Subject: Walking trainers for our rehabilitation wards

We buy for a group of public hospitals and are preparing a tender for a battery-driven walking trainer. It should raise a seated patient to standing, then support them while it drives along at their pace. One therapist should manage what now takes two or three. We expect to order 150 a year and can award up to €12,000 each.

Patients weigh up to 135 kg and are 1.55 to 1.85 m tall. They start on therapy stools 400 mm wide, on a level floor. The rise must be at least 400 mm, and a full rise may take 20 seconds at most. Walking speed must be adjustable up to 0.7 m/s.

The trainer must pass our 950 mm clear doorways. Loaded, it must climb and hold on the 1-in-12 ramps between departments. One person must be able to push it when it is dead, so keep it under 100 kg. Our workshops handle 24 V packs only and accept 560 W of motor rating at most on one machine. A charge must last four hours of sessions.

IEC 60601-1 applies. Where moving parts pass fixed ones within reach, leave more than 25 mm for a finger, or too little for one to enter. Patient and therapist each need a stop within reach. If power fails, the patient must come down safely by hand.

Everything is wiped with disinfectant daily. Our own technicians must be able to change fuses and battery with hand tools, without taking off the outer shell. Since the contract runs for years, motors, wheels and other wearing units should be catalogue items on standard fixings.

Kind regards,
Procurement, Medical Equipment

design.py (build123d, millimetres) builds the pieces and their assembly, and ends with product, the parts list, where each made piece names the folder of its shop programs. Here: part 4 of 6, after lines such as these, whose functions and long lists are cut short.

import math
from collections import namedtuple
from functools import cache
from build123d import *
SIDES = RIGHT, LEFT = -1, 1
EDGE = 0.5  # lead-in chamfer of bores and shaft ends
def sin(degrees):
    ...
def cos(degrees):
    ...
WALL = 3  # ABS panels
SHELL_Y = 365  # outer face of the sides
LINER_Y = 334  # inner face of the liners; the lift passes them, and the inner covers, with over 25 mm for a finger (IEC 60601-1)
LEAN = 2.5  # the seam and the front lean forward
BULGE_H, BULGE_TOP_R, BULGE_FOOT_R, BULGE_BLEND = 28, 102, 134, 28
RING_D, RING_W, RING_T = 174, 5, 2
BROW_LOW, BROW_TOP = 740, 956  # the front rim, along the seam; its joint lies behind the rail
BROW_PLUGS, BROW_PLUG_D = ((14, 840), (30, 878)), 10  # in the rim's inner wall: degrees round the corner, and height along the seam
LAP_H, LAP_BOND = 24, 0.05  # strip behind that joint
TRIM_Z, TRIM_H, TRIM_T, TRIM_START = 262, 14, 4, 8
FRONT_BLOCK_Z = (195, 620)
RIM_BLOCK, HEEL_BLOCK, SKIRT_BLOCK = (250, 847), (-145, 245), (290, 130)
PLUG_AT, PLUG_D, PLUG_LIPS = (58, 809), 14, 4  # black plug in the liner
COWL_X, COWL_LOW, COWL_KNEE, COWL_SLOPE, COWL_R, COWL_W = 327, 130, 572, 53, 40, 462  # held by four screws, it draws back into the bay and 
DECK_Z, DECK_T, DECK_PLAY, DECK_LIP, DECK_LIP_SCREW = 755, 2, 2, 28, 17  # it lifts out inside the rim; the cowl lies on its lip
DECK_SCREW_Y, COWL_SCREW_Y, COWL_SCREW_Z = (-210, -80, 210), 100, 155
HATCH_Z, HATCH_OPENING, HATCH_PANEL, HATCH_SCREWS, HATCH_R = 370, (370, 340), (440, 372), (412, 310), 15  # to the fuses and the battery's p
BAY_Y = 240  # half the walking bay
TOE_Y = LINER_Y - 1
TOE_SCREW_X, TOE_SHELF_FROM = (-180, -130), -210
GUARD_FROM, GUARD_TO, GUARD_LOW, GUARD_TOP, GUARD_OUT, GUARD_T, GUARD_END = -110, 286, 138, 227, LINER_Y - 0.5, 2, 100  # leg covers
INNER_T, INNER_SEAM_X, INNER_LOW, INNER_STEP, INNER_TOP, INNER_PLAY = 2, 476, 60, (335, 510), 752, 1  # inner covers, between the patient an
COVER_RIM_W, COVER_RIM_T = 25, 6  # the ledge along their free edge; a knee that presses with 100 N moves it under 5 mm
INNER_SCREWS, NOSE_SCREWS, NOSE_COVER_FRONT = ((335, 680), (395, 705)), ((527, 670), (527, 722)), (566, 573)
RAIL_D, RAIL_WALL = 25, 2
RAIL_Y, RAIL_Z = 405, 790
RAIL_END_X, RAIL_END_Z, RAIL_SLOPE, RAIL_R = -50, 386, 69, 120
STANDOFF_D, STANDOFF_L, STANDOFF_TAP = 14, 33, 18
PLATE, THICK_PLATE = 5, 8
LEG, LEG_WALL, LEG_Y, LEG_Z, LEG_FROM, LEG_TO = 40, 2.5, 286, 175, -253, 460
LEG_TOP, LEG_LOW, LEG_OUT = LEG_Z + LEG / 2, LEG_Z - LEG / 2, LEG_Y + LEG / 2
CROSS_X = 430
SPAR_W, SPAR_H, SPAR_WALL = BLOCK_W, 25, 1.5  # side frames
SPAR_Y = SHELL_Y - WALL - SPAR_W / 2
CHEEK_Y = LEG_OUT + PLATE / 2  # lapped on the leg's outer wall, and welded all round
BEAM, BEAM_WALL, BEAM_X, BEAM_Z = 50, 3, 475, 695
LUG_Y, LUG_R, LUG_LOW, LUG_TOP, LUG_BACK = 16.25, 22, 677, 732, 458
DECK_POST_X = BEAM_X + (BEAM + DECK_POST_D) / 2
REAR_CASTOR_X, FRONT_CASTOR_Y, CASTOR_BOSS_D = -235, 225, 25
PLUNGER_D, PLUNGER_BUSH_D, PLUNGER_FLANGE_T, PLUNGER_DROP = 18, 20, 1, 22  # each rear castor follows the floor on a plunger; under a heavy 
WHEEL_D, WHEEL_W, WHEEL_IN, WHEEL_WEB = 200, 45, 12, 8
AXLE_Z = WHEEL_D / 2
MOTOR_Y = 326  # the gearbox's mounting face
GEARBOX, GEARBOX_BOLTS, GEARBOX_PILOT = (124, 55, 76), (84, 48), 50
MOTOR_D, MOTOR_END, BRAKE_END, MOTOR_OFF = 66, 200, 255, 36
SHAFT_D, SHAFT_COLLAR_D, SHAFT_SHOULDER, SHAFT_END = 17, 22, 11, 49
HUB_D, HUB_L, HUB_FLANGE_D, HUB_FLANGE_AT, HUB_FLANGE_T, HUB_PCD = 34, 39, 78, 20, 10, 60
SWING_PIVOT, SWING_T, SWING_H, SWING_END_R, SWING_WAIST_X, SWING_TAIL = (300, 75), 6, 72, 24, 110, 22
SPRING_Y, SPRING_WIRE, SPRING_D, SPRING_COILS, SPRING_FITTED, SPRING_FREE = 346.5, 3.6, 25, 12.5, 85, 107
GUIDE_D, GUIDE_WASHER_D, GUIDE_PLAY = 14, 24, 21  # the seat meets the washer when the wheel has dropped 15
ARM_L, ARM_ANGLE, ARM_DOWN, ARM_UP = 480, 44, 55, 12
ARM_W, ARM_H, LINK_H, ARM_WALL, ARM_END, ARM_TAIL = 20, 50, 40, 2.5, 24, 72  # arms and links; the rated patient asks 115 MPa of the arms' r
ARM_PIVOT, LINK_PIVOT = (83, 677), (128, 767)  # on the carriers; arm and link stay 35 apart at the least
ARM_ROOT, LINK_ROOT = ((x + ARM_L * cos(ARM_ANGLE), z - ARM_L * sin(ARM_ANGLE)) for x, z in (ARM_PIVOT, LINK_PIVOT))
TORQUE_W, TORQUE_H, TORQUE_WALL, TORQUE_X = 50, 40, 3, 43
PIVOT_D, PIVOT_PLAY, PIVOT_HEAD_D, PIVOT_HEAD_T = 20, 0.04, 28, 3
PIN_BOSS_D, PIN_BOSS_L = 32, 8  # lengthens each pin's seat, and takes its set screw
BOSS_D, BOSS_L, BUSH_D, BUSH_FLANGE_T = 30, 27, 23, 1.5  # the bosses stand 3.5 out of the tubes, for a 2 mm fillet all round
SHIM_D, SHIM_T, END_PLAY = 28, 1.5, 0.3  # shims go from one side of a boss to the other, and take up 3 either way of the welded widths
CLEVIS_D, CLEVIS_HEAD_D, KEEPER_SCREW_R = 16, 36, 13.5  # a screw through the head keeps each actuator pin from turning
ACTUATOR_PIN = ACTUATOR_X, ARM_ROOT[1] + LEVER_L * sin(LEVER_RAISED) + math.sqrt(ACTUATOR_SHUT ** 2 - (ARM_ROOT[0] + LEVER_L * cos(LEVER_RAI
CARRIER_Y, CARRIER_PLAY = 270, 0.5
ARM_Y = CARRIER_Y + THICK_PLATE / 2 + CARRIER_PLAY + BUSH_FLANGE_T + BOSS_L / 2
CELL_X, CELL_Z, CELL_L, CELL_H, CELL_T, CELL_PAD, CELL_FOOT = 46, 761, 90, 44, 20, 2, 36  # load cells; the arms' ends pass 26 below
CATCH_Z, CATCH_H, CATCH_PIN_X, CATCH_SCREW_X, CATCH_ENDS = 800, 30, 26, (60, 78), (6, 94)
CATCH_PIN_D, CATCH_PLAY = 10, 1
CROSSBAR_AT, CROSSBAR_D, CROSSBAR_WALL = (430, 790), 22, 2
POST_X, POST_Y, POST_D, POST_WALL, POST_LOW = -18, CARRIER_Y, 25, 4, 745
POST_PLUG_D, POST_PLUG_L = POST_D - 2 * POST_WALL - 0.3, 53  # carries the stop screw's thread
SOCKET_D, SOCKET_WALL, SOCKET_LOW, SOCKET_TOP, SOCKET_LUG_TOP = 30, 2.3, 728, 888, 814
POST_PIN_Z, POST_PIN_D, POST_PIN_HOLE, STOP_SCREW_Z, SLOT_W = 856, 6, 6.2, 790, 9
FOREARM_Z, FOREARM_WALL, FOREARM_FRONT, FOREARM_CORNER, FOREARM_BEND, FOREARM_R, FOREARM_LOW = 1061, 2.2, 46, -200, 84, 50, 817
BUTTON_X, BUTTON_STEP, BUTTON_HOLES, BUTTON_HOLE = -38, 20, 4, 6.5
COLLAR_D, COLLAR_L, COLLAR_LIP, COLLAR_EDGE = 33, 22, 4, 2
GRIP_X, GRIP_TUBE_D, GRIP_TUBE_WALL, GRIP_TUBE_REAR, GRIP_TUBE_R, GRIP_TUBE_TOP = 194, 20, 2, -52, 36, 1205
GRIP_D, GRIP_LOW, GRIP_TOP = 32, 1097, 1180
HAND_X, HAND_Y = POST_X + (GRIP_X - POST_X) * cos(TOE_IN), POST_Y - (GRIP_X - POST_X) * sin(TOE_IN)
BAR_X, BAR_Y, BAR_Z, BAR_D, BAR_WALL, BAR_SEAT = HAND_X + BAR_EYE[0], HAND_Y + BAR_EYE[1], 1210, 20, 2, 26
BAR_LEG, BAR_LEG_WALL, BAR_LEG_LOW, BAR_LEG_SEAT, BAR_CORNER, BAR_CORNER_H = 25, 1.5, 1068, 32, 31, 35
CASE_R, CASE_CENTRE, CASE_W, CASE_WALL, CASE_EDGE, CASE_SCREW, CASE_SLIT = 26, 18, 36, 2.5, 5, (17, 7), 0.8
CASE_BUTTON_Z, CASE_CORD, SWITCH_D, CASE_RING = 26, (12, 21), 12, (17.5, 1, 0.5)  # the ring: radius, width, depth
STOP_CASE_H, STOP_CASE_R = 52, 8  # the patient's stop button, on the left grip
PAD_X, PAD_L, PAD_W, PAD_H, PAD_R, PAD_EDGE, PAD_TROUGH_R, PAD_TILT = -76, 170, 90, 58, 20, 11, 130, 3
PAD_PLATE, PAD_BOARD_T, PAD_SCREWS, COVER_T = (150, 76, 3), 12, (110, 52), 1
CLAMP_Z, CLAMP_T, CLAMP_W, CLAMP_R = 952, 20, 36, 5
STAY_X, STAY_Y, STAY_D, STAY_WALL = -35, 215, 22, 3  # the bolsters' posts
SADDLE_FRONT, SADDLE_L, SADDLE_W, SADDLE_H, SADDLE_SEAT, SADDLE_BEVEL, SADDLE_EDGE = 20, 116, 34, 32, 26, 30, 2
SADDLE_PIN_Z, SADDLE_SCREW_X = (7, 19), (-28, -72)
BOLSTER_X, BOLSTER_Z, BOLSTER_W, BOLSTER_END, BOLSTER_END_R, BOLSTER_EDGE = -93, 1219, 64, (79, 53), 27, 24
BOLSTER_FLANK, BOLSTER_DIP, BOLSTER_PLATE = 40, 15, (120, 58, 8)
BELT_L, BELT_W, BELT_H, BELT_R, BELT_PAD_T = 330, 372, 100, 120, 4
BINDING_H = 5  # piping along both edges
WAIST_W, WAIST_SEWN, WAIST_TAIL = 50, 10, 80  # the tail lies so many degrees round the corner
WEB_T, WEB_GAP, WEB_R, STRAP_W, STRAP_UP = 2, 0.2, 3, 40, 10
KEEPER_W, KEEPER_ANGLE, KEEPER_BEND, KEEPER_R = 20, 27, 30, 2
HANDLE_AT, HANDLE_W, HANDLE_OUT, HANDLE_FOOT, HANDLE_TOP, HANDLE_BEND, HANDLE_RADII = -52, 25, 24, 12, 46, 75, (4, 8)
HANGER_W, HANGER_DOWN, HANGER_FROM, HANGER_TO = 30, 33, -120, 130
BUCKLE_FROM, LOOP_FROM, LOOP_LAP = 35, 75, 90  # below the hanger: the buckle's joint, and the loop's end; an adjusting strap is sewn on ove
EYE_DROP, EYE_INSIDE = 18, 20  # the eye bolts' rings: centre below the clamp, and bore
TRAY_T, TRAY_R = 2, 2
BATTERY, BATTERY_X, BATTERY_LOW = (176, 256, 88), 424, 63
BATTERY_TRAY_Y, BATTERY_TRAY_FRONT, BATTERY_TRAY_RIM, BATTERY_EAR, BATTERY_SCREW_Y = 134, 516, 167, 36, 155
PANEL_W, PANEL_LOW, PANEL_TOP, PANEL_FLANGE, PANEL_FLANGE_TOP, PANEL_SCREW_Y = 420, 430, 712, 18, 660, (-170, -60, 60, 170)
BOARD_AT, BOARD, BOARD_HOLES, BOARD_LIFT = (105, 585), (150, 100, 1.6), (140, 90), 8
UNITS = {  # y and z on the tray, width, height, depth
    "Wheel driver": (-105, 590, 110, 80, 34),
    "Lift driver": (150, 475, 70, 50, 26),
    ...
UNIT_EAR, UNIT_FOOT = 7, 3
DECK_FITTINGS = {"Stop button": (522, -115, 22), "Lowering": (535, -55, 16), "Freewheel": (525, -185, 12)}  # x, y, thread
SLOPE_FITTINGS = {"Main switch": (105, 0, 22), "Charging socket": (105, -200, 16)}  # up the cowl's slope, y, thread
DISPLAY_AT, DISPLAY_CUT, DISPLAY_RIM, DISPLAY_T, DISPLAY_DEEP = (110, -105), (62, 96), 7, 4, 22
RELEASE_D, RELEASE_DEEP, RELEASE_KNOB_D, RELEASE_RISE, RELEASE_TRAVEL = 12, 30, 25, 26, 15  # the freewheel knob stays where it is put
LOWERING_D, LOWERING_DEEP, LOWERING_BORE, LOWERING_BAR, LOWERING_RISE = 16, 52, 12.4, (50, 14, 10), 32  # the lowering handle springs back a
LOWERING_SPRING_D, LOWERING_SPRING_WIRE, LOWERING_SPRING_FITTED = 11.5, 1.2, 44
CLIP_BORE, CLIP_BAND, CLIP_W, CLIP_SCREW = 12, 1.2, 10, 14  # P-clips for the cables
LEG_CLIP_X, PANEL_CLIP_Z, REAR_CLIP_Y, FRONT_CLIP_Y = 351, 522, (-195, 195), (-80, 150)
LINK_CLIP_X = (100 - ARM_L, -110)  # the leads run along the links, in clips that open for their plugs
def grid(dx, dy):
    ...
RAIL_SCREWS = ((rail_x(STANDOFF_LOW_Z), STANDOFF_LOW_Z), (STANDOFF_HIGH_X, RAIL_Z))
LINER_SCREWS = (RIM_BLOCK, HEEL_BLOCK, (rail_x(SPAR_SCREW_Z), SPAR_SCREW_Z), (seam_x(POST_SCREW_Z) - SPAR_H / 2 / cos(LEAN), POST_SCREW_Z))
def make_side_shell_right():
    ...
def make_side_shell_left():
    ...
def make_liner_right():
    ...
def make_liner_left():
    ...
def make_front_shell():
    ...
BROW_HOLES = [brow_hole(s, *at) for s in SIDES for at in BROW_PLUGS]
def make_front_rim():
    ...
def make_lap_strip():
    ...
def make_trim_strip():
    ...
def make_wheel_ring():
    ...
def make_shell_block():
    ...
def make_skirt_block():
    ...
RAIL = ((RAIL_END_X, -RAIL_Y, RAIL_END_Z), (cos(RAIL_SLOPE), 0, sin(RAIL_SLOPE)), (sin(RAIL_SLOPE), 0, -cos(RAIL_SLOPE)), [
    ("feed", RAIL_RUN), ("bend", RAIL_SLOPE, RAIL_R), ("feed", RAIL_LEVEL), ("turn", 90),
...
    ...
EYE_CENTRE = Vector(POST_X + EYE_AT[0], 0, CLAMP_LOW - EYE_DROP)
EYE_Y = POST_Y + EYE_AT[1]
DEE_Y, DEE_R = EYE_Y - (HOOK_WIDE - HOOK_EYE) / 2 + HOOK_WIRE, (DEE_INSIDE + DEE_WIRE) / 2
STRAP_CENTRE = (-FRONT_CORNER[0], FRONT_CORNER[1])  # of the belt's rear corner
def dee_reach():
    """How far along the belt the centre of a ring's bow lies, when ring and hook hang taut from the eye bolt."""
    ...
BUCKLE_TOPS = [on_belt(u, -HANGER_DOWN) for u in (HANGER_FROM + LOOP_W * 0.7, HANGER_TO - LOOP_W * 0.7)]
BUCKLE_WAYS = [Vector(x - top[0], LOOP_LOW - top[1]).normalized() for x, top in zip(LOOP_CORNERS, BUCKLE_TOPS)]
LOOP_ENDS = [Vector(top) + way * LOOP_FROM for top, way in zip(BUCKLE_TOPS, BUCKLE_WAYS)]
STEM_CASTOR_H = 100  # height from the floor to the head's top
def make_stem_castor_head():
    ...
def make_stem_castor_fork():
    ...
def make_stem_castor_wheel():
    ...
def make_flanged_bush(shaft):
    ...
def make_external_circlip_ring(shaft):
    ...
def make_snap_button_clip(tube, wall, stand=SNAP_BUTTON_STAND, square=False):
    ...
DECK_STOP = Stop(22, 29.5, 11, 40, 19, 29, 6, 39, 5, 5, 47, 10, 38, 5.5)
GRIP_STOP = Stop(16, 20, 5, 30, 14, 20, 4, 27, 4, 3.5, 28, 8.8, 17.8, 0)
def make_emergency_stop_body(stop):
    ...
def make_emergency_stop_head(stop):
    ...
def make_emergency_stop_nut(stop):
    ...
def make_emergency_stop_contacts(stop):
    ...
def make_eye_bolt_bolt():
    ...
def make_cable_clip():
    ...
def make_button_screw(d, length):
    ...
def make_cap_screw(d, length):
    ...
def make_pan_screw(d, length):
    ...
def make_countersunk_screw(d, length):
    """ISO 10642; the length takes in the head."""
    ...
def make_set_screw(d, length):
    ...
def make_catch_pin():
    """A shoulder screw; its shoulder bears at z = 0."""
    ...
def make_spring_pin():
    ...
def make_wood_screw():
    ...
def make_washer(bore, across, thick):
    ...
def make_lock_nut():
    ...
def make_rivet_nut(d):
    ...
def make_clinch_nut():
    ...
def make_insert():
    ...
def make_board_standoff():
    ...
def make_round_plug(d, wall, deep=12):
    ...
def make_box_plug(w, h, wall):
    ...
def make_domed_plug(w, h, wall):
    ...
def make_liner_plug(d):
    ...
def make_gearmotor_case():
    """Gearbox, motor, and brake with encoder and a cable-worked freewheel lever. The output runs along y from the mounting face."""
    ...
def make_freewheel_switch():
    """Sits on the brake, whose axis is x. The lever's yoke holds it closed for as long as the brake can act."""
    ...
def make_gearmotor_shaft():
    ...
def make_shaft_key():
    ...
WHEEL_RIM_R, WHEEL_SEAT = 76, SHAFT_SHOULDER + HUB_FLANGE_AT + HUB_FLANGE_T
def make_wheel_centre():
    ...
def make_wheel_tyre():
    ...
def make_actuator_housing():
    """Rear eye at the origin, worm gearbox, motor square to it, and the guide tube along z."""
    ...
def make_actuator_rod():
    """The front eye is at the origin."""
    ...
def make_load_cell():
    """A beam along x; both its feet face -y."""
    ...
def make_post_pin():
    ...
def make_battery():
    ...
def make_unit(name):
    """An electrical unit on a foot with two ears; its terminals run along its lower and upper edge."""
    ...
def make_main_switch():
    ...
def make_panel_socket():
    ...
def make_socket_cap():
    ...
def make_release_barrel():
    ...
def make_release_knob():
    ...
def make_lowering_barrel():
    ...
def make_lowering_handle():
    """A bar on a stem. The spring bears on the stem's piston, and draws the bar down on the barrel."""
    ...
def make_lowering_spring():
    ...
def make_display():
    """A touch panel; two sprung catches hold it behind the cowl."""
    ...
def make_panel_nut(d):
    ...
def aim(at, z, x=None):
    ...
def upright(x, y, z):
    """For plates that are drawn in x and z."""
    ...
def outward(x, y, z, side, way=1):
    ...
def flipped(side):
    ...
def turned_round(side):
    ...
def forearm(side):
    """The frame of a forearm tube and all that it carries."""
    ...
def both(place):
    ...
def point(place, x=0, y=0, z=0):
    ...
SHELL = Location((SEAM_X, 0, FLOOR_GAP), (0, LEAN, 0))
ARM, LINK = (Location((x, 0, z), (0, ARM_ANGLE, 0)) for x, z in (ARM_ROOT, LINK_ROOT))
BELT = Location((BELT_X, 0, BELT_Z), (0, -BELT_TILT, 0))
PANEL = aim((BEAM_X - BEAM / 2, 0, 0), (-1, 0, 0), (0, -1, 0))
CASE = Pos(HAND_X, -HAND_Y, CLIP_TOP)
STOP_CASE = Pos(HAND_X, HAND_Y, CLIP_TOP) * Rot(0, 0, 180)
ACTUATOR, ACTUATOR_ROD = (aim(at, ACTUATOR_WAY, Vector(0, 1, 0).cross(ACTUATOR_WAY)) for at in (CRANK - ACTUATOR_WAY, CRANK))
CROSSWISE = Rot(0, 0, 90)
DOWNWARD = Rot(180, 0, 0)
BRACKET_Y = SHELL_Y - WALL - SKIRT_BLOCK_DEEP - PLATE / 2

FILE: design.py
SWING_Y = BRACKET_Y + PLATE / 2 + SHIM_T + BEARING_L / 2
PIVOTS = [*((x, ARM_Y, z) for x, z in (ARM_ROOT, ARM_PIVOT, LINK_ROOT, LINK_PIVOT)), (SWING_PIVOT[0], SWING_Y, SWING_PIVOT[1])]
PIVOT_PINS = both(lambda s: [*(outward(x, CHEEK_Y - PLATE / 2 - PIN_SEAT, z, s) for x, z in (ARM_ROOT, LINK_ROOT)), outward(SWING_PIVOT[0], BRACKET_Y + PLATE / 2 + PIN_SEAT, SWING_PIVOT[1], s, -1)])
PIN_BOSSES = [p * Pos(0, 0, PIN_SEAT + PLATE) for p in PIVOT_PINS]
CARRIER_IN, CARRIER_OUT = (CARRIER_Y + s * THICK_PLATE / 2 for s in SIDES)
CARRIER_PINS = both(lambda s: [outward(x, CARRIER_IN, z, s) for x, z in (ARM_PIVOT, LINK_PIVOT)])
ACTUATOR_PINS = [frame * outward(x, LUG_Y + PLATE / 2, z, RIGHT, -1) for frame, (x, z) in ((Pos(), ACTUATOR_PIN), (ARM, LEVER_EYE))]
CELL_Y = CARRIER_OUT + CELL_PAD + CELL_T / 2
CASTORS = both(lambda s: [Pos(x, s * y, STEM_CASTOR_H) for x, y in ((REAR_CASTOR_X, LEG_Y), (CROSS_X, FRONT_CASTOR_Y))])
PLUNGERS = CASTORS[::2]
SHAFTS = both(lambda s: outward(0, MOTOR_Y, AXLE_Z, s))
DECK = {name: Pos(x, y, DECK_Z) for name, (x, y, _) in DECK_FITTINGS.items()} | {name: Location(SLOPE) * Pos(up, y, 0) for name, (up, y, _) in SLOPE_FITTINGS.items()}
DISPLAY = Location(SLOPE) * Pos(*DISPLAY_AT, 0)
STOPS = {"Stop button": (DECK["Stop button"], DECK_STOP, DECK_T), "Grip stop": (STOP_CASE * Pos(0, 0, STOP_CASE_H), GRIP_STOP, CASE_WALL)}
BLOCKS_FRONT = both(lambda s: [SHELL * aim((0, s * SPAR_Y, z), (-1, 0, 0), (0, 0, 1)) for z in FRONT_BLOCK_Z])
BLOCKS_SIDE = both(lambda s: [outward(x, LINER_Y + WALL, z, s, -1) for x, z in (RIM_BLOCK, HEEL_BLOCK)])
BLOCKS_COWL = [aim((COWL_X + WALL, y, HATCH_Z + z), (-1, 0, 0), (0, 0, 1)) for y, z in grid(*HATCH_SCREWS)]
BLOCKS = BLOCKS_FRONT + BLOCKS_SIDE + BLOCKS_COWL
BLOCKS_SKIRT = both(lambda s: outward(SKIRT_BLOCK[0], BRACKET_Y + PLATE / 2, SKIRT_BLOCK[1], s, -1))
BUCKLES = both(lambda s: [aim((x, s * (BELT_W / 2 + WEB_T), z), (0, s, 0), (way.X, 0, way.Y)) * Pos(BUCKLE_FROM, 0, 0) for (x, z), way in zip(BUCKLE_TOPS, BUCKLE_WAYS)])
LOOP_STRAPS = both(lambda s: [aim((end.X, s * (BELT_W + WEB_T) / 2, end.Y), (s * way.Y, 0, -s * way.X), (-way.X, 0, -way.Y)) for end, way in zip(LOOP_ENDS, BUCKLE_WAYS)])

CLOSURE = BELT * aim((BELT_L / 2 + WEB_T, (inner_slots(WAIST_W)[0] - inner_slots(WAIST_W)[1]) / 2, STRAP_UP), (1, 0, 0), (0, 1, 0))
HOOK_WAY = (Vector(point(BELT, dee_reach(), 0, STRAP_UP)) - EYE_CENTRE).normalized()
HOOKS = both(lambda s: aim(EYE_CENTRE + HOOK_WAY * (EYE_INSIDE / 2 - 0.1) + Vector(0, s * EYE_Y, 0), HOOK_WAY, (0, s, 0)))

LEG_CLIPS = both(lambda s: aim((LEG_CLIP_X, s * CROSS_HALF, LEG_Z), (0, -s, 0), (-1, 0, 0)))
LINK_CLIPS = both(lambda s: [LINK * aim((x, s * (ARM_Y - CLIP_SCREW), LINK_H / 2), (0, 0, 1), (0, s, 0)) for x in LINK_CLIP_X])
REAR_CLIPS, FRONT_CLIPS = ([PANEL * aim((-y, PANEL_CLIP_Z, z), (0, 0, way), (y, 0, 0)) for y in ys] for ys, z, way in ((REAR_CLIP_Y, TRAY_T, 1), (FRONT_CLIP_Y, 0, -1)))
CLIP_GRIP = Pos(CLIP_SCREW, 0, 2 * CLIP_BAND + 0.2)
TRAY_NUTS = [PANEL * Pos(-y, z, 0) * DOWNWARD for y, z in UNIT_SCREWS] + [p * Pos(CLIP_SCREW, 0, -TRAY_T) * DOWNWARD for p in REAR_CLIPS + FRONT_CLIPS]

AT = {
    # chassis
    "Leg right": [Pos(0, -LEG_Y, LEG_Z)],
    "Leg left": [Pos(0, LEG_Y, LEG_Z)],
    "Cross tube": [Pos(CROSS_X, 0, LEG_Z) * CROSSWISE],
    "Outrigger": both(lambda s: Pos(FRONT_OUTRIGGER_X, s * OUTRIGGER_Y, LEG_Z) * CROSSWISE),
    "Spring outrigger": both(lambda s: Location((SPRING_X, s * OUTRIGGER_Y, LEG_Z), (0, 0, 90 * s))),
    "Spring guide": both(lambda s: Pos(SPRING_X, s * SPRING_Y, LEG_TOP) * DOWNWARD),
    "Raker": both(lambda s: Location((REAR_OUTRIGGER_X, s * SPAR_Y, LEG_TOP), (0, -RAIL_SLOPE, 0))),
    "Top bar": both(lambda s: Pos(0, s * SPAR_Y, RAIL_Z)),
    "Side post": both(lambda s: Location((FRONT_OUTRIGGER_X, s * SPAR_Y, LEG_TOP), (0, LEAN - 90, 0))),
    "Crush sleeve": both(lambda s: [outward(x, LINER_Y + WALL, z, s) for x, z in RAIL_SCREWS]),
    "Shell bracket": both(lambda s: upright(0, s * BRACKET_Y, 0)),
    "Tower cheek": both(lambda s: upright(0, s * CHEEK_Y, 0)),
    "Head beam": [Pos(BEAM_X, 0, BEAM_Z) * CROSSWISE],
    "Head lug": both(lambda s: upright(0, s * LUG_Y, 0)),
    "Deck post": [Pos(DECK_POST_X, y, DECK_POST_LOW) for y in DECK_SCREW_Y],
    "Crossbar bracket": both(lambda s: upright(0, s * (BAY_Y + PLATE / 2), 0)),
    "Castor boss": [p * Pos(0, 0, castor_boss_length()) * DOWNWARD for p in CASTORS[1::2]],
    "Castor sleeve": [p * Pos(0, 0, PLUNGER_FLANGE_T) for p in PLUNGERS],
    "Liner nut": both(lambda s: [outward(x, LINER_Y + WALL, z, s, -1) for x, z in LINER_SCREWS[2:]]),
    "Toe nut": both(lambda s: [Pos(x, s * LEG_Y, LEG_TOP) for x in TOE_SCREW_X]),
    "Leg cover nut": both(lambda s: [Pos(x, s * ARM_Y, LEG_TOP) for x in GUARD_SCREW_X]),
    "Clip nut": [p * Pos(CLIP_SCREW, 0, 0) for p in LEG_CLIPS],
    "Battery tray nut": both(lambda s: Pos(CROSS_X, s * BATTERY_SCREW_Y, LEG_LOW) * DOWNWARD),
    "Beam nut": [PANEL * Pos(y, BEAM_Z, 0) for y in PANEL_SCREW_Y],
    # castors and drives
    "Motor plate": both(lambda s: upright(0, s * (MOTOR_Y + SWING_T / 2), 0)),
    "Spring seat": both(lambda s: Pos(SPRING_X, s * SPRING_Y, SEAT_Z - PLATE / 2) * flipped(s)),
    "Wheel spring": both(lambda s: Pos(SPRING_X, s * SPRING_Y, SEAT_Z)),
    "Guide washer": both(lambda s: Pos(SPRING_X, s * SPRING_Y, GUIDE_LOW) * DOWNWARD),
    "Guide screw": both(lambda s: Pos(SPRING_X, s * SPRING_Y, GUIDE_LOW - 2) * DOWNWARD),
    "Plunger bush": [p * end for p in PLUNGERS for end in (Pos(0, 0, PLUNGER_FLANGE_T) * DOWNWARD, Pos(0, 0, castor_boss_length()))],
    "Castor spring": PLUNGERS, "Castor plunger": PLUNGERS,
    "Plunger circlip": [p * Pos(0, 0, plunger_groove() + 0.05) * CROSSWISE for p in PLUNGERS],
    "Castor head": CASTORS, "Castor fork": CASTORS, "Castor wheel": CASTORS,
    "Gearmotor case": both(lambda s: Pos(0, s * MOTOR_Y, AXLE_Z) * flipped(s)),
    "Freewheel switch": both(lambda s: Pos(0, s * (MOTOR_Y - MOTOR_OFF), AXLE_Z)),
    "Gearmotor shaft": SHAFTS, "Shaft key": SHAFTS, "Wheel centre": SHAFTS, "Wheel tyre": SHAFTS,
    "Motor screw": [p * Pos(x, y, SWING_T) for p in SHAFTS for x, y in grid(*GEARBOX_BOLTS)],
    "Wheel hub": [p * Pos(0, 0, SHAFT_SHOULDER) for p in SHAFTS],
    "Hub washer": [p * Pos(0, 0, SHAFT_SHOULDER + HUB_L) for p in SHAFTS],
    "Hub screw": [p * Pos(0, 0, SHAFT_SHOULDER + HUB_L + 2) for p in SHAFTS],
    "Wheel screw": [p * Pos(x, y, WHEEL_SEAT + WHEEL_WEB) for p in SHAFTS for x, y in HUB_BOLTS],
    # lift
    "Lift arm": both(lambda s: ARM * Pos(0, s * ARM_Y, 0)),
    "Levelling link": both(lambda s: LINK * Pos(0, s * ARM_Y, 0)),
    "Link nut": [p * Pos(CLIP_SCREW, 0, 0) for p in LINK_CLIPS],
    "Link clip": LINK_CLIPS,
    "Link clip screw": [p * CLIP_GRIP for p in LINK_CLIPS],
    "Torque tube": [ARM * Pos(TORQUE_X, 0, 0) * CROSSWISE],
    "Lift lever": both(lambda s: ARM * upright(0, s * LUG_Y, 0)),
    "Pivot boss": both(lambda s: [outward(x, y - BOSS_L / 2, z, s) for x, y, z in PIVOTS]),
    "Pivot bush": both(lambda s: [outward(x, y + way * BOSS_L / 2, z, s, way) for x, y, z in PIVOTS for way in SIDES]),
    "Arm plug": both(lambda s: [ARM * aim((x, s * ARM_Y, 0), (x, 0, 0), (0, 1, 0)) for x in (ARM_TAIL, -ARM_L - ARM_END)]),
    "Tube plug": both(lambda s: [LINK * aim((x, s * ARM_Y, 0), (x, 0, 0), (0, 1, 0)) for x in (ARM_END, -ARM_L - ARM_END)]),
    "Pin boss": PIN_BOSSES,
    "Pin set screw": [p * aim(((PIVOT_D - PIVOT_PLAY) / 2 + 6, 0, PIN_BOSS_L / 2), (1, 0, 0)) for p in PIN_BOSSES],
    "Head shim": PIVOT_PINS,
    "Seat shim": [p * Pos(0, 0, PIN_SEAT - SHIM_T) for p in PIVOT_PINS],
    "Pivot pin": PIVOT_PINS,
    "Circlip": [p * Pos(0, 0, PIVOT_GROOVE + 0.05) for p in PIVOT_PINS],
    "Actuator housing": [ACTUATOR],
    "Actuator rod": [ACTUATOR_ROD],
    "Actuator pin": ACTUATOR_PINS,
    "Keeper screw": [p * Pos(-KEEPER_SCREW_R, 0, -PIVOT_HEAD_T) * DOWNWARD for p in ACTUATOR_PINS],
    "Actuator circlip": [p * Pos(0, 0, CLEVIS_GROOVE + 0.05) for p in ACTUATOR_PINS],
    "Carrier plate": both(lambda s: upright(0, s * CARRIER_Y, 0)),
    "Carrier pin": CARRIER_PINS,
    "Carrier circlip": [p * Pos(0, 0, CARRIER_GROOVE + 0.05) for p in CARRIER_PINS],
    "Crossbar": [outward(CROSSBAR_AT[0], CROSSBAR_HALF, CROSSBAR_AT[1], RIGHT, -1)],
    "Crossbar collar": both(lambda s: outward(CROSSBAR_AT[0], CROSSBAR_HALF, CROSSBAR_AT[1], s)),
    "Crossbar screw": both(lambda s: outward(CROSSBAR_AT[0], BAY_Y + PLATE, CROSSBAR_AT[1], s)),
    "Load cell": both(lambda s: Pos(CELL_X, s * CELL_Y, CELL_Z) * flipped(s)),
    "Cell screw": both(lambda s: [outward(CELL_X + x, CELL_Y + CELL_T / 2, CELL_Z + z, s) for x, z in CELL_BOLTS]),
    "Lug screw": both(lambda s: [outward(CELL_X - x, CELL_Y + CELL_T / 2, CELL_Z + z, s) for x, z in CELL_BOLTS]),
    "Catch shim": both(lambda s: [outward(x, CARRIER_OUT, z, s) for x, z in CATCH_SCREWS]),
    "Catch plate": both(lambda s: upright(0, s * (CARRIER_OUT + CATCH_PLAY + THICK_PLATE / 2), 0)),
    "Catch screw": both(lambda s: [outward(x, CARRIER_OUT + CATCH_PLAY + THICK_PLATE, z, s) for x, z in CATCH_SCREWS]),
    "Catch pin": both(lambda s: outward(CATCH_PIN_X, CARRIER_OUT, CATCH_Z, s)),
    # electrics
    "Battery tray": [Pos()],
    "Battery": [Pos(BATTERY_X, 0, BATTERY_LOW)],
    "Battery pad": [Pos(CROSS_X, 0, BATTERY_LOW + BATTERY[2] + BATTERY_PAD[2] / 2)],
    "Battery tray screw": both(lambda s: Pos(CROSS_X, s * BATTERY_SCREW_Y, LEG_LOW - TRAY_T) * DOWNWARD),
    "Electronics tray": [PANEL],
    "Tray screw": [PANEL * Pos(y, BEAM_Z, TRAY_T) for y in PANEL_SCREW_Y],
    **{name: [PANEL * Pos(-y, z, TRAY_T)] for name, (y, z, *_) in UNITS.items()},
    "Tray nut": TRAY_NUTS,
    "Cowl nut": both(lambda s: aim((BATTERY_TRAY_REAR + TRAY_T, s * COWL_SCREW_Y, COWL_SCREW_Z), (1, 0, 0))),
    "Cable clip": LEG_CLIPS + REAR_CLIPS + FRONT_CLIPS,
    "Leg clip screw": [p * CLIP_GRIP for p in LEG_CLIPS],
    "Tray clip screw": [p * CLIP_GRIP for p in REAR_CLIPS + FRONT_CLIPS],
    "Unit screw": [PANEL * Pos(-y, z, TRAY_T + UNIT_FOOT) for y, z in UNIT_SCREWS],
    "Board standoff": [PANEL * Pos(-y, z, 0) for y, z in BOARD_SCREWS],
    "Control board": [PANEL * Pos(-BOARD_AT[0], BOARD_AT[1], TRAY_T + BOARD_LIFT)],
    "Board screw": [PANEL * Pos(-y, z, TRAY_T + BOARD_LIFT + BOARD[2]) for y, z in BOARD_SCREWS],
    **{f"{name} {part}": [place] for name, (place, _, _) in STOPS.items() for part in ("body", "head", "contacts")},
    **{f"{name} nut": [place * Pos(0, 0, -wall)] for name, (place, _, wall) in STOPS.items()},
    "Release barrel": [DECK["Freewheel"]], "Release knob": [DECK["Freewheel"]],
    "Release nut": [DECK["Freewheel"] * Pos(0, 0, -DECK_T)],
    "Lowering barrel": [DECK["Lowering"]], "Lowering handle": [DECK["Lowering"]],
    "Lowering spring": [DECK["Lowering"] * Pos(0, 0, -LOWERING_SPRING_FITTED)],
    "Lowering nut": [DECK["Lowering"] * Pos(0, 0, -DECK_T)],
    "Display": [DISPLAY],
    "Main switch": [DECK["Main switch"]],
    "Main switch nut": [DECK["Main switch"] * Pos(0, 0, -WALL)],
    "Charging socket": [DECK["Charging socket"]], "Socket cap": [DECK["Charging socket"]],
    "Socket nut": [DECK["Charging socket"] * Pos(0, 0, -WALL)],
    # shell
    "Cowl": [Pos()],
    "Cowl screw": [*both(lambda s: aim((COWL_X, s * COWL_SCREW_Y, COWL_SCREW_Z), (-1, 0, 0))), *(Location(SLOPE) * Pos(*at, 0) for at in LIP_SCREWS)],
    "Deck": [Pos()],
    "Lip nut": [Location(SLOPE) * Pos(*at, -WALL - DECK_T) * DOWNWARD for at in LIP_SCREWS],
    "Deck screw": [Pos(DECK_POST_X, y, DECK_Z) for y in DECK_SCREW_Y],
    "Service panel": [aim((COWL_X - WALL / 2, 0, HATCH_Z), (-1, 0, 0), (0, -1, 0))],
    "Panel screw": [p * Pos(0, 0, 2 * WALL) for p in BLOCKS_COWL],
    "Inner cover": both(lambda s: upright(0, s * (BAY_Y - INNER_T / 2), 0)),
    "Cover rim": both(lambda s: upright(0, s * (BAY_Y - INNER_T - COVER_RIM_T / 2), 0)),
    "Nose cover": both(lambda s: upright(0, s * (BAY_Y - INNER_T / 2), 0)),
    "Inner cover screw": both(lambda s: [outward(x, BAY_Y - INNER_T, z, s, -1) for x, z in (*INNER_SCREWS, *SKIRT_SCREWS)]),
    "Nose cover screw": both(lambda s: [outward(x, BAY_Y - INNER_T, z, s, -1) for x, z in NOSE_SCREWS]),
    "Front shell": [SHELL], "Front rim": [SHELL], "Side shell right": [SHELL], "Side shell left": [SHELL], "Liner right": [SHELL], "Liner left": [SHELL],
    "Lap strip": [SHELL * Pos(0, 0, BROW_LOW - LAP_H / 2)],
    "Trim strip": [SHELL * Pos(0, 0, TRIM_Z - TRIM_H / 2)],
    "Wheel ring": both(lambda s: upright(0, s * (SHELL_Y + BULGE_H + RING_T / 2), AXLE_Z)),
    "Shell block": BLOCKS, "Skirt block": BLOCKS_SKIRT, "Block insert": BLOCKS + BLOCKS_SKIRT,
    "Front screw": [p * Pos(0, 0, SPAR_WALL) for p in BLOCKS_FRONT],
    "Bracket screw": both(lambda s: outward(SKIRT_BLOCK[0], BRACKET_Y - PLATE / 2, SKIRT_BLOCK[1], s, -1)),
    "Liner screw": both(lambda s: [outward(x, LINER_Y, z, s, -1) for x, z in LINER_SCREWS[:2]]),
    "Liner frame screw": both(lambda s: [outward(x, LINER_Y, z, s, -1) for x, z in LINER_SCREWS[2:]]),
    "Liner plug": both(lambda s: outward(PLUG_AT[0], LINER_Y, PLUG_AT[1], s, -1)),
    "Rim plug": [SHELL * aim(Vector(h["at"]) + Vector(h["along"]) * EDGE, -Vector(h["along"])) for h in BROW_HOLES],
    "Rail": [Pos()],
    "Rail standoff": both(lambda s: [outward(x, SHELL_Y + STANDOFF_L, z, s, -1) for x, z in RAIL_SCREWS]),
    "Rail plug": both(lambda s: aim((RAIL_END_X, s * RAIL_Y, RAIL_END_Z), -Vector(RAIL[1]))),
    "Rail screw": both(lambda s: [outward(x, LINER_Y + WALL, z, s, -1) for x, z in RAIL_SCREWS]),
    "Leg cover": both(lambda s: Pos(GUARD_X, 0, 0) * turned_round(s)),
    "Skirt nut": both(lambda s: [outward(x, BAY_Y + GUARD_T, z, s) for x, z in SKIRT_SCREWS]),
    "Leg cover screw": both(lambda s: [Pos(x, s * ARM_Y, LEG_TOP + GUARD_T) for x in GUARD_SCREW_X]),
    "Toe cheek inner": both(lambda s: upright(0, s * (BAY_Y + WALL / 2), 0)),
    "Toe cheek outer": both(lambda s: upright(0, s * (TOE_Y - WALL / 2), 0)),
    "Toe band": both(lambda s: upright(0, s * TOE_MIDDLE, 0)),
    "Toe shelf": both(lambda s: Pos(0, s * TOE_MIDDLE, LEG_TOP + WALL / 2) * flipped(s)),
    "Toe screw": both(lambda s: [Pos(x, s * LEG_Y, LEG_TOP + WALL) for x in TOE_SCREW_X]),
    # supports
    "Post socket": both(lambda s: Pos(POST_X, s * POST_Y, SOCKET_LOW) * turned_round(s)),
    "Socket lug": both(lambda s: upright(CELL_X, s * POST_Y, CELL_Z)),
    "Post right": [Pos(POST_X, -POST_Y, POST_LOW)],
    "Post left": [Pos(POST_X, POST_Y, POST_LOW)],
    "Post plug": both(lambda s: Pos(POST_X, s * (POST_Y + (POST_D - POST_PLUG_D) / 2 - POST_WALL), POST_LOW)),
    "Post pin": both(lambda s: outward(POST_X, POST_Y + SOCKET_D / 2, POST_PIN_Z, s)),
    "Stop screw": both(lambda s: outward(POST_X, POST_Y + POST_D / 2, STOP_SCREW_Z, s)),
    "Forearm tube": both(lambda s: forearm(s) * Pos(0, 0, FOREARM_Z)),
    "Forearm plug": both(lambda s: forearm(s) * Pos(0, 0, FOREARM_Z) * aim(FOREARM_END, -FOREARM_WAY)),
    "Forearm screw": both(lambda s: forearm(s) * Pos(0, 0, FOREARM_Z) * aim(FOREARM_SCREW, FOREARM_BACK)),
    "Tube collar": both(lambda s: forearm(s) * aim((FOREARM_FRONT + COLLAR_LIP, 0, FOREARM_Z), (-1, 0, 0))),
    "Pad plate": both(lambda s: forearm(s) * Pos(PAD_X, 0, PAD_PLATE_Z)),
    "Pad board": both(lambda s: forearm(s) * Pos(PAD_X, 0, PAD_Z + PAD_BOARD_T / 2)),
    "Pad foam": both(lambda s: forearm(s) * Pos(PAD_X, 0, PAD_Z)),
    "Pad cover": both(lambda s: forearm(s) * Pos(PAD_X, 0, PAD_Z)),
    "Pad screw": both(lambda s: [forearm(s) * Pos(PAD_X + x, y, PAD_Z - PAD_PLATE[2]) * DOWNWARD for x, y in grid(*PAD_SCREWS)]),
    "Clamp block": both(lambda s: Pos(POST_X, s * POST_Y, CLAMP_Z) * flipped(s)),
    "Clamp screw": both(lambda s: [outward(POST_X, POST_Y + CLAMP_W / 2, CLAMP_Z, s), outward(STAY_X, STAY_Y - CLAMP_W / 2, CLAMP_Z, s, -1)]),
    "Eye bolt": both(lambda s: Pos(EYE_CENTRE.X, s * EYE_Y, CLAMP_LOW) * DOWNWARD),
    "Eye nut": both(lambda s: Pos(EYE_CENTRE.X, s * EYE_Y, CLAMP_LOW + CLAMP_T)),
    "Bolster post": both(lambda s: Pos(STAY_X, s * STAY_Y, STAY_LOW)),
    "Bolster post plug": both(lambda s: Pos(STAY_X, s * STAY_Y, STAY_LOW) * DOWNWARD),
    "Bolster saddle": both(lambda s: Pos(STAY_X, s * STAY_Y, SADDLE_Z)),
    "Saddle screw": both(lambda s: [outward(STAY_X, STAY_Y + way * SADDLE_W / 2, SADDLE_Z + z, s, way) for way in SIDES for z in SADDLE_PIN_Z]),
    "Bolster screw": both(lambda s: [Pos(STAY_X + x, s * STAY_Y, SADDLE_Z) * DOWNWARD for x in SADDLE_SCREW_X]),
    "Bolster plate": both(lambda s: Pos(BOLSTER_X, s * STAY_Y, BOLSTER_Z + BOLSTER_PLATE[2] / 2)),
    "Bolster foam": both(lambda s: Pos(BOLSTER_X, s * STAY_Y, BOLSTER_Z)),
    "Bolster cover": both(lambda s: [Pos(BOLSTER_X, s * STAY_Y, BOLSTER_Z) * turned_round(way) for way in SIDES]),
    "Grip tube": both(lambda s: forearm(s) * Pos(0, 0, FOREARM_Z)),
    "Snap button": both(lambda s: forearm(s) * aim((BUTTON_X, 0, FOREARM_Z), (0, 1, 0), (-1, 0, 0))),
    "Hand grip": both(lambda s: Pos(HAND_X, s * HAND_Y, GRIP_LOW)),
    "Bar clip": both(lambda s: Pos(HAND_X, s * HAND_Y, CLIP_Z) * flipped(s)),
    "Clip pin": both(lambda s: forearm(s) * aim((GRIP_X, 0, CLIP_Z), (1, 0, 0))),
    "Cord bush": [case * aim((x, CASE_W / 2, z), (0, 1, 0), (1, 0, 0)) for case, (x, z) in ((CASE, CASE_CORD), (STOP_CASE, STOP_CORD))],
    "Controller outer": [CASE], "Controller inner": [CASE],
    "Stop case outer": [STOP_CASE], "Stop case inner": [STOP_CASE],
    "Case screw": [case * aim((s * CASE_SCREW[0], CASE_W / 4, CASE_SCREW[1]), (0, 1, 0)) for case in (CASE, STOP_CASE) for s in SIDES],
    "Go button": [CASE * aim((0, -CASE_W / 2, CASE_BUTTON_Z), (0, -1, 0))],
    "Thumb switch": [CASE * aim(THUMB_AT, THUMB_WAY, (0, 1, 0))],
    "Upper bar": [outward(BAR_X, BAR_HALF, BAR_Z, RIGHT, -1)],
    "Bar corner": both(lambda s: Pos(BAR_X, s * BAR_Y, CLIP_TOP) * turned_round(s)),
    "Bar leg": both(lambda s: Location((BAR_X, s * BAR_Y, BAR_LEG_LOW), (0, -90, 0)) * flipped(s)),
    "Bar button": both(lambda s: aim((BAR_X, s * BAR_Y, BAR_BUTTON_Z), (1, 0, 0), (0, 0, 1))),
    "Bar leg plug": both(lambda s: Pos(BAR_X, s * BAR_Y, BAR_LEG_LOW) * DOWNWARD),
    # belt
    "Pelvic belt": [BELT],
    "Belt socket": [CLOSURE], "Belt plug": [CLOSURE],
    "Waist strap": both(lambda s: BELT * Pos(0, 0, STRAP_UP) * flipped(s)),
    "Lifting strap": [BELT * Pos(0, 0, STRAP_UP)],
    "Loop hanger": both(lambda s: BELT * upright((HANGER_FROM + HANGER_TO) / 2, s * (BELT_W + WEB_T) / 2, -HANGER_DOWN)),
    "Buckle socket": BUCKLES, "Buckle plug": BUCKLES,
    "Thigh loop": both(lambda s: upright(0, s * (BELT_W - WEB_T) / 2, 0)),
    "Rear loop strap": LOOP_STRAPS[::2], "Front loop strap": LOOP_STRAPS[1::2],
    "Grab handle": both(lambda s: BELT * aim((HANDLE_AT, s * BELT_W / 2, 0), (-s, 0, 0), (0, 0, 1))),
    "Belt pad": [BELT],
    "Belt binding": [BELT * Pos(0, 0, s * (BELT_H + BINDING_H) / 2) for s in SIDES],
    "Strap keeper": both(lambda s: BELT * aim((STRAP_CENTRE[0] - BELT_R * sin(KEEPER_ANGLE), s * (STRAP_CENTRE[1] + BELT_R * cos(KEEPER_ANGLE)), 0), (-sin(KEEPER_ANGLE), s * cos(KEEPER_ANGLE), 0), (0, 0, 1))),
    "Strap ring": both(lambda s: BELT * aim((dee_reach(), s * DEE_Y, STRAP_UP), (0, s, 0), (1, 0, 0))),
    "Snap hook": HOOKS, "Hook gate": HOOKS,
}


if __name__ == "__main__":
    assembly = Compound(children=[
        *[place * make_leg_right() for place in AT["Leg right"]],  # Leg right
        *[place * make_leg_left() for place in AT["Leg left"]],  # Leg left
        *[place * make_cross_tube() for place in AT["Cross tube"]],  # Cross tube
        *[place * make_outrigger() for place in AT["Outrigger"]],  # Outrigger
        *[place * make_spring_outrigger() for place in AT["Spring outrigger"]],  # Spring outrigger
        *[place * make_spring_guide() for place in AT["Spring guide"]],  # Spring guide
        *[place * make_raker() for place in AT["Raker"]],  # Raker
        *[place * make_top_bar() for place in AT["Top bar"]],  # Top bar
        *[place * make_side_post() for place in AT["Side post"]],  # Side post
        *[place * make_crush_sleeve() for place in AT["Crush sleeve"]],  # Crush sleeve
        *[place * make_shell_bracket() for place in AT["Shell bracket"]],  # Shell bracket
        *[place * make_tower_cheek() for place in AT["Tower cheek"]],  # Tower cheek
        *[place * make_head_beam() for place in AT["Head beam"]],  # Head beam
        *[place * make_head_lug() for place in AT["Head lug"]],  # Head lug

        *[place * make_crossbar_bracket() for place in AT["Crossbar bracket"]],  # Crossbar bracket
        *[place * make_deck_post() for place in AT["Deck post"]],  # Deck post
        *[place * make_castor_boss() for place in AT["Castor boss"]],  # Castor boss
        *[place * make_castor_sleeve() for place in AT["Castor sleeve"]],  # Castor sleeve
        *[place * make_rivet_nut(4) for place in AT["Liner nut"]],  # Liner nut
        *[place * make_rivet_nut(5) for place in AT["Toe nut"]],  # Toe nut
        *[place * make_rivet_nut(6) for place in AT["Leg cover nut"]],  # Leg cover nut
        *[place * make_rivet_nut(4) for place in AT["Clip nut"]],  # Clip nut
        *[place * make_rivet_nut(6) for place in AT["Battery tray nut"]],  # Battery tray nut
        *[place * make_rivet_nut(5) for place in AT["Beam nut"]],  # Beam nut
        *[place * make_motor_plate() for place in AT["Motor plate"]],  # Motor plate
        *[place * make_spring_seat() for place in AT["Spring seat"]],  # Spring seat
        *[place * make_wheel_spring() for place in AT["Wheel spring"]],  # Wheel spring
        *[place * make_washer(8.4, GUIDE_WASHER_D, 2) for place in AT["Guide washer"]],  # Guide washer
        *[place * make_button_screw(8, 16) for place in AT["Guide screw"]],  # Guide screw
        *[place * make_flanged_bush(PLUNGER_D) for place in AT["Plunger bush"]],  # Plunger bush
        *[place * make_castor_spring() for place in AT["Castor spring"]],  # Castor spring
        *[place * make_castor_plunger() for place in AT["Castor plunger"]],  # Castor plunger
        *[place * make_external_circlip_ring(PLUNGER_D) for place in AT["Plunger circlip"]],  # Plunger circlip
        *[place * make_stem_castor_head() for place in AT["Castor head"]],  # Castor head
        *[place * make_stem_castor_fork() for place in AT["Castor fork"]],  # Castor fork
        *[place * make_stem_castor_wheel() for place in AT["Castor wheel"]],  # Castor wheel
        *[place * make_gearmotor_case() for place in AT["Gearmotor case"]],  # Gearmotor case
        *[place * make_freewheel_switch() for place in AT["Freewheel switch"]],  # Freewheel switch
        *[place * make_gearmotor_shaft() for place in AT["Gearmotor shaft"]],  # Gearmotor shaft
        *[place * make_shaft_key() for place in AT["Shaft key"]],  # Shaft key
        *[place * make_button_screw(8, 16) for place in AT["Motor screw"]],  # Motor screw
        *[place * make_wheel_hub() for place in AT["Wheel hub"]],  # Wheel hub
        *[place * make_washer(6.4, 24, 2) for place in AT["Hub washer"]],  # Hub washer
        *[place * make_cap_screw(6, 16) for place in AT["Hub screw"]],  # Hub screw
        *[place * make_wheel_centre() for place in AT["Wheel centre"]],  # Wheel centre
        *[place * make_wheel_tyre() for place in AT["Wheel tyre"]],  # Wheel tyre
        *[place * make_cap_screw(6, 16) for place in AT["Wheel screw"]],  # Wheel screw
        *[place * make_lift_arm() for place in AT["Lift arm"]],  # Lift arm
        *[place * make_levelling_link() for place in AT["Levelling link"]],  # Levelling link
        *[place * make_rivet_nut(4) for place in AT["Link nut"]],  # Link nut
        *[place * make_cable_clip() for place in AT["Link clip"]],  # Link clip
        *[place * make_button_screw(4, 12) for place in AT["Link clip screw"]],  # Link clip screw
        *[place * make_torque_tube() for place in AT["Torque tube"]],  # Torque tube
        *[place * make_lift_lever() for place in AT["Lift lever"]],  # Lift lever
        *[place * make_pivot_boss() for place in AT["Pivot boss"]],  # Pivot boss
        *[place * make_flanged_bush(PIVOT_D) for place in AT["Pivot bush"]],  # Pivot bush
        *[place * make_box_plug(ARM_W, ARM_H, ARM_WALL) for place in AT["Arm plug"]],  # Arm plug
        *[place * make_domed_plug(ARM_W, LINK_H, ARM_WALL) for place in AT["Tube plug"]],  # Tube plug
        *[place * make_pin_boss() for place in AT["Pin boss"]],  # Pin boss
        *[place * make_pivot_pin() for place in AT["Pivot pin"]],  # Pivot pin
        *[place * make_set_screw(4, 6) for place in AT["Pin set screw"]],  # Pin set screw
        *[place * make_washer(PIVOT_D + 0.1, SHIM_D, SHIM_T) for place in AT["Head shim"]],  # Head shim
        *[place * make_washer(PIVOT_D + 0.1, SHIM_D, SHIM_T) for place in AT["Seat shim"]],  # Seat shim
        *[place * make_external_circlip_ring(PIVOT_D) for place in AT["Circlip"]],  # Circlip
        *[place * make_actuator_housing() for place in AT["Actuator housing"]],  # Actuator housing
        *[place * make_actuator_rod() for place in AT["Actuator rod"]],  # Actuator rod
        *[place * make_actuator_pin() for place in AT["Actuator pin"]],  # Actuator pin
        *[place * make_button_screw(4, 8) for place in AT["Keeper screw"]],  # Keeper screw
        *[place * make_external_circlip_ring(CLEVIS_D) for place in AT["Actuator circlip"]],  # Actuator circlip
        *[place * make_carrier_plate() for place in AT["Carrier plate"]],  # Carrier plate
        *[place * make_carrier_pin() for place in AT["Carrier pin"]],  # Carrier pin
        *[place * make_external_circlip_ring(PIVOT_D) for place in AT["Carrier circlip"]],  # Carrier circlip
        *[place * make_crossbar() for place in AT["Crossbar"]],  # Crossbar
        *[place * make_crossbar_collar() for place in AT["Crossbar collar"]],  # Crossbar collar
        *[place * make_button_screw(8, 16) for place in AT["Crossbar screw"]],  # Crossbar screw
        *[place * make_load_cell() for place in AT["Load cell"]],  # Load cell
        *[place * make_button_screw(8, 30) for place in AT["Cell screw"]],  # Cell screw
        *[place * make_button_screw(8, 30) for place in AT["Lug screw"]],  # Lug screw
        *[place * make_washer(8.1, 14, CATCH_PLAY) for place in AT["Catch shim"]],  # Catch shim
        *[place * make_catch_plate() for place in AT["Catch plate"]],  # Catch plate
        *[place * make_button_screw(8, 16) for place in AT["Catch screw"]],  # Catch screw
        *[place * make_catch_pin() for place in AT["Catch pin"]],  # Catch pin
        *[place * make_battery_tray() for place in AT["Battery tray"]],  # Battery tray
        *[place * make_battery() for place in AT["Battery"]],  # Battery
        *[place * make_battery_pad() for place in AT["Battery pad"]],  # Battery pad
        *[place * make_button_screw(6, 16) for place in AT["Battery tray screw"]],  # Battery tray screw
        *[place * make_electronics_tray() for place in AT["Electronics tray"]],  # Electronics tray
        *[place * make_button_screw(5, 16) for place in AT["Tray screw"]],  # Tray screw
        *[place * make_unit("Wheel driver") for place in AT["Wheel driver"]],  # Wheel driver
        *[place * make_unit("Lift driver") for place in AT["Lift driver"]],  # Lift driver
        *[place * make_unit("Contactor") for place in AT["Contactor"]],  # Contactor
        *[place * make_unit("Fuse holder") for place in AT["Fuse holder"]],  # Fuse holder
        *[place * make_button_screw(4, 8) for place in AT["Unit screw"]],  # Unit screw
        *[place * make_unit("Branch fuses") for place in AT["Branch fuses"]],  # Branch fuses
        *[place * make_clinch_nut() for place in AT["Tray nut"]],  # Tray nut
        *[place * make_clinch_nut() for place in AT["Cowl nut"]],  # Cowl nut
        *[place * make_cable_clip() for place in AT["Cable clip"]],  # Cable clip
        *[place * make_button_screw(4, 12) for place in AT["Leg clip screw"]],  # Leg clip screw
        *[place * make_button_screw(4, 8) for place in AT["Tray clip screw"]],  # Tray clip screw
        *[place * make_board_standoff() for place in AT["Board standoff"]],  # Board standoff
        *[place * make_control_board() for place in AT["Control board"]],  # Control board
        *[place * make_pan_screw(3, 6) for place in AT["Board screw"]],  # Board screw
        *[place * make_emergency_stop_body(DECK_STOP) for place in AT["Stop button body"]],  # Stop button body
        *[place * make_emergency_stop_head(DECK_STOP) for place in AT["Stop button head"]],  # Stop button head
        *[place * make_emergency_stop_contacts(DECK_STOP) for place in AT["Stop button contacts"]],  # Stop button contacts
        *[place * make_emergency_stop_nut(DECK_STOP) for place in AT["Stop button nut"]],  # Stop button nut
        *[place * make_release_barrel() for place in AT["Release barrel"]],  # Release barrel
        *[place * make_release_knob() for place in AT["Release knob"]],  # Release knob
        *[place * make_panel_nut(RELEASE_D) for place in AT["Release nut"]],  # Release nut
        *[place * make_lowering_barrel() for place in AT["Lowering barrel"]],  # Lowering barrel
        *[place * make_lowering_handle() for place in AT["Lowering handle"]],  # Lowering handle
        *[place * make_lowering_spring() for place in AT["Lowering spring"]],  # Lowering spring
        *[place * make_panel_nut(LOWERING_D) for place in AT["Lowering nut"]],  # Lowering nut
        *[place * make_display() for place in AT["Display"]],  # Display
        *[place * make_main_switch() for place in AT["Main switch"]],  # Main switch
        *[place * make_panel_nut(22) for place in AT["Main switch nut"]],  # Main switch nut
        *[place * make_panel_socket() for place in AT["Charging socket"]],  # Charging socket
        *[place * make_socket_cap() for place in AT["Socket cap"]],  # Socket cap
        *[place * make_panel_nut(16) for place in AT["Socket nut"]],  # Socket nut
        *[place * make_cowl() for place in AT["Cowl"]],  # Cowl
        *[place * make_button_screw(4, 8) for place in AT["Cowl screw"]],  # Cowl screw
        *[place * make_deck() for place in AT["Deck"]],  # Deck
        *[place * make_clinch_nut() for place in AT["Lip nut"]],  # Lip nut
        *[place * make_button_screw(5, 12) for place in AT["Deck screw"]],  # Deck screw
        *[place * make_service_panel() for place in AT["Service panel"]],  # Service panel
        *[place * make_button_screw(5, 12) for place in AT["Panel screw"]],  # Panel screw
        *[place * make_inner_cover() for place in AT["Inner cover"]],  # Inner cover
        *[place * make_cover_rim() for place in AT["Cover rim"]],  # Cover rim
        *[place * make_nose_cover() for place in AT["Nose cover"]],  # Nose cover
        *[place * make_button_screw(4, 8) for place in AT["Inner cover screw"]],  # Inner cover screw
        *[place * make_button_screw(4, 8) for place in AT["Nose cover screw"]],  # Nose cover screw
        *[place * make_front_shell() for place in AT["Front shell"]],  # Front shell
        *[place * make_front_rim() for place in AT["Front rim"]],  # Front rim
        *[place * make_side_shell_right() for place in AT["Side shell right"]],  # Side shell right
        *[place * make_side_shell_left() for place in AT["Side shell left"]],  # Side shell left
        *[place * make_liner_right() for place in AT["Liner right"]],  # Liner right
        *[place * make_liner_left() for place in AT["Liner left"]],  # Liner left
        *[place * make_lap_strip() for place in AT["Lap strip"]],  # Lap strip
        *[place * make_trim_strip() for place in AT["Trim strip"]],  # Trim strip
        *[place * make_wheel_ring() for place in AT["Wheel ring"]],  # Wheel ring
        *[place * make_shell_block() for place in AT["Shell block"]],  # Shell block
        *[place * make_skirt_block() for place in AT["Skirt block"]],  # Skirt block
        *[place * make_insert() for place in AT["Block insert"]],  # Block insert
        *[place * make_cap_screw(5, 10) for place in AT["Front screw"]],  # Front screw
        *[place * make_button_screw(5, 12) for place in AT["Bracket screw"]],  # Bracket screw
        *[place * make_button_screw(5, 12) for place in AT["Liner screw"]],  # Liner screw
        *[place * make_countersunk_screw(4, 16) for place in AT["Liner frame screw"]],  # Liner frame screw
        *[place * make_liner_plug(PLUG_D) for place in AT["Liner plug"]],  # Liner plug
        *[place * make_liner_plug(BROW_PLUG_D) for place in AT["Rim plug"]],  # Rim plug
        *[place * make_rail() for place in AT["Rail"]],  # Rail
        *[place * make_rail_standoff() for place in AT["Rail standoff"]],  # Rail standoff
        *[place * make_round_plug(RAIL_D, RAIL_WALL) for place in AT["Rail plug"]],  # Rail plug
        *[place * make_button_screw(8, 40) for place in AT["Rail screw"]],  # Rail screw
        *[place * make_leg_cover() for place in AT["Leg cover"]],  # Leg cover
        *[place * make_clinch_nut() for place in AT["Skirt nut"]],  # Skirt nut
        *[place * make_button_screw(6, 16) for place in AT["Leg cover screw"]],  # Leg cover screw
        *[place * make_toe_cheek_inner() for place in AT["Toe cheek inner"]],  # Toe cheek inner
        *[place * make_toe_cheek_outer() for place in AT["Toe cheek outer"]],  # Toe cheek outer
        *[place * make_toe_band() for place in AT["Toe band"]],  # Toe band
        *[place * make_toe_shelf() for place in AT["Toe shelf"]],  # Toe shelf
        *[place * make_button_screw(5, 16) for place in AT["Toe screw"]],  # Toe screw
        *[place * make_post_socket() for place in AT["Post socket"]],  # Post socket
        *[place * make_socket_lug() for place in AT["Socket lug"]],  # Socket lug
        *[place * make_post_right() for place in AT["Post right"]],  # Post right
        *[place * make_post_left() for place in AT["Post left"]],  # Post left
        *[place * make_post_plug() for place in AT["Post plug"]],  # Post plug
        *[place * make_post_pin() for place in AT["Post pin"]],  # Post pin
        *[place * make_cap_screw(5, 12) for place in AT["Stop screw"]],  # Stop screw
        *[place * make_forearm_tube() for place in AT["Forearm tube"]],  # Forearm tube
        *[place * make_round_plug(POST_D, FOREARM_WALL) for place in AT["Forearm plug"]],  # Forearm plug
        *[place * make_pan_screw(3, 6) for place in AT["Forearm screw"]],  # Forearm screw
        *[place * make_tube_collar() for place in AT["Tube collar"]],  # Tube collar
        *[place * make_pad_plate() for place in AT["Pad plate"]],  # Pad plate
        *[place * make_pad_board() for place in AT["Pad board"]],  # Pad board
        *[place * make_pad_foam() for place in AT["Pad foam"]],  # Pad foam
        *[place * make_pad_cover() for place in AT["Pad cover"]],  # Pad cover
        *[place * make_wood_screw() for place in AT["Pad screw"]],  # Pad screw
        *[place * make_clamp_block() for place in AT["Clamp block"]],  # Clamp block
        *[place * make_button_screw(6, 40) for place in AT["Clamp screw"]],  # Clamp screw
        *[place * make_eye_bolt_bolt() for place in AT["Eye bolt"]],  # Eye bolt
        *[place * make_lock_nut() for place in AT["Eye nut"]],  # Eye nut
        *[place * make_bolster_post() for place in AT["Bolster post"]],  # Bolster post
        *[place * make_round_plug(STAY_D, STAY_WALL, 6) for place in AT["Bolster post plug"]],  # Bolster post plug
        *[place * make_bolster_saddle() for place in AT["Bolster saddle"]],  # Bolster saddle
        *[place * make_button_screw(5, 12) for place in AT["Saddle screw"]],  # Saddle screw
        *[place * make_cap_screw(6, 40) for place in AT["Bolster screw"]],  # Bolster screw
        *[place * make_bolster_plate() for place in AT["Bolster plate"]],  # Bolster plate
        *[place * make_bolster_foam() for place in AT["Bolster foam"]],  # Bolster foam
        *[place * make_bolster_cover() for place in AT["Bolster cover"]],  # Bolster cover
        *[place * make_grip_tube() for place in AT["Grip tube"]],  # Grip tube
        *[place * make_snap_button_clip(GRIP_TUBE_D, GRIP_TUBE_WALL) for place in AT["Snap button"]],  # Snap button
        *[place * make_hand_grip() for place in AT["Hand grip"]],  # Hand grip
        *[place * make_bar_clip() for place in AT["Bar clip"]],  # Bar clip
        *[place * make_spring_pin() for place in AT["Clip pin"]],  # Clip pin
        *[place * make_controller_outer() for place in AT["Controller outer"]],  # Controller outer
        *[place * make_controller_inner() for place in AT["Controller inner"]],  # Controller inner
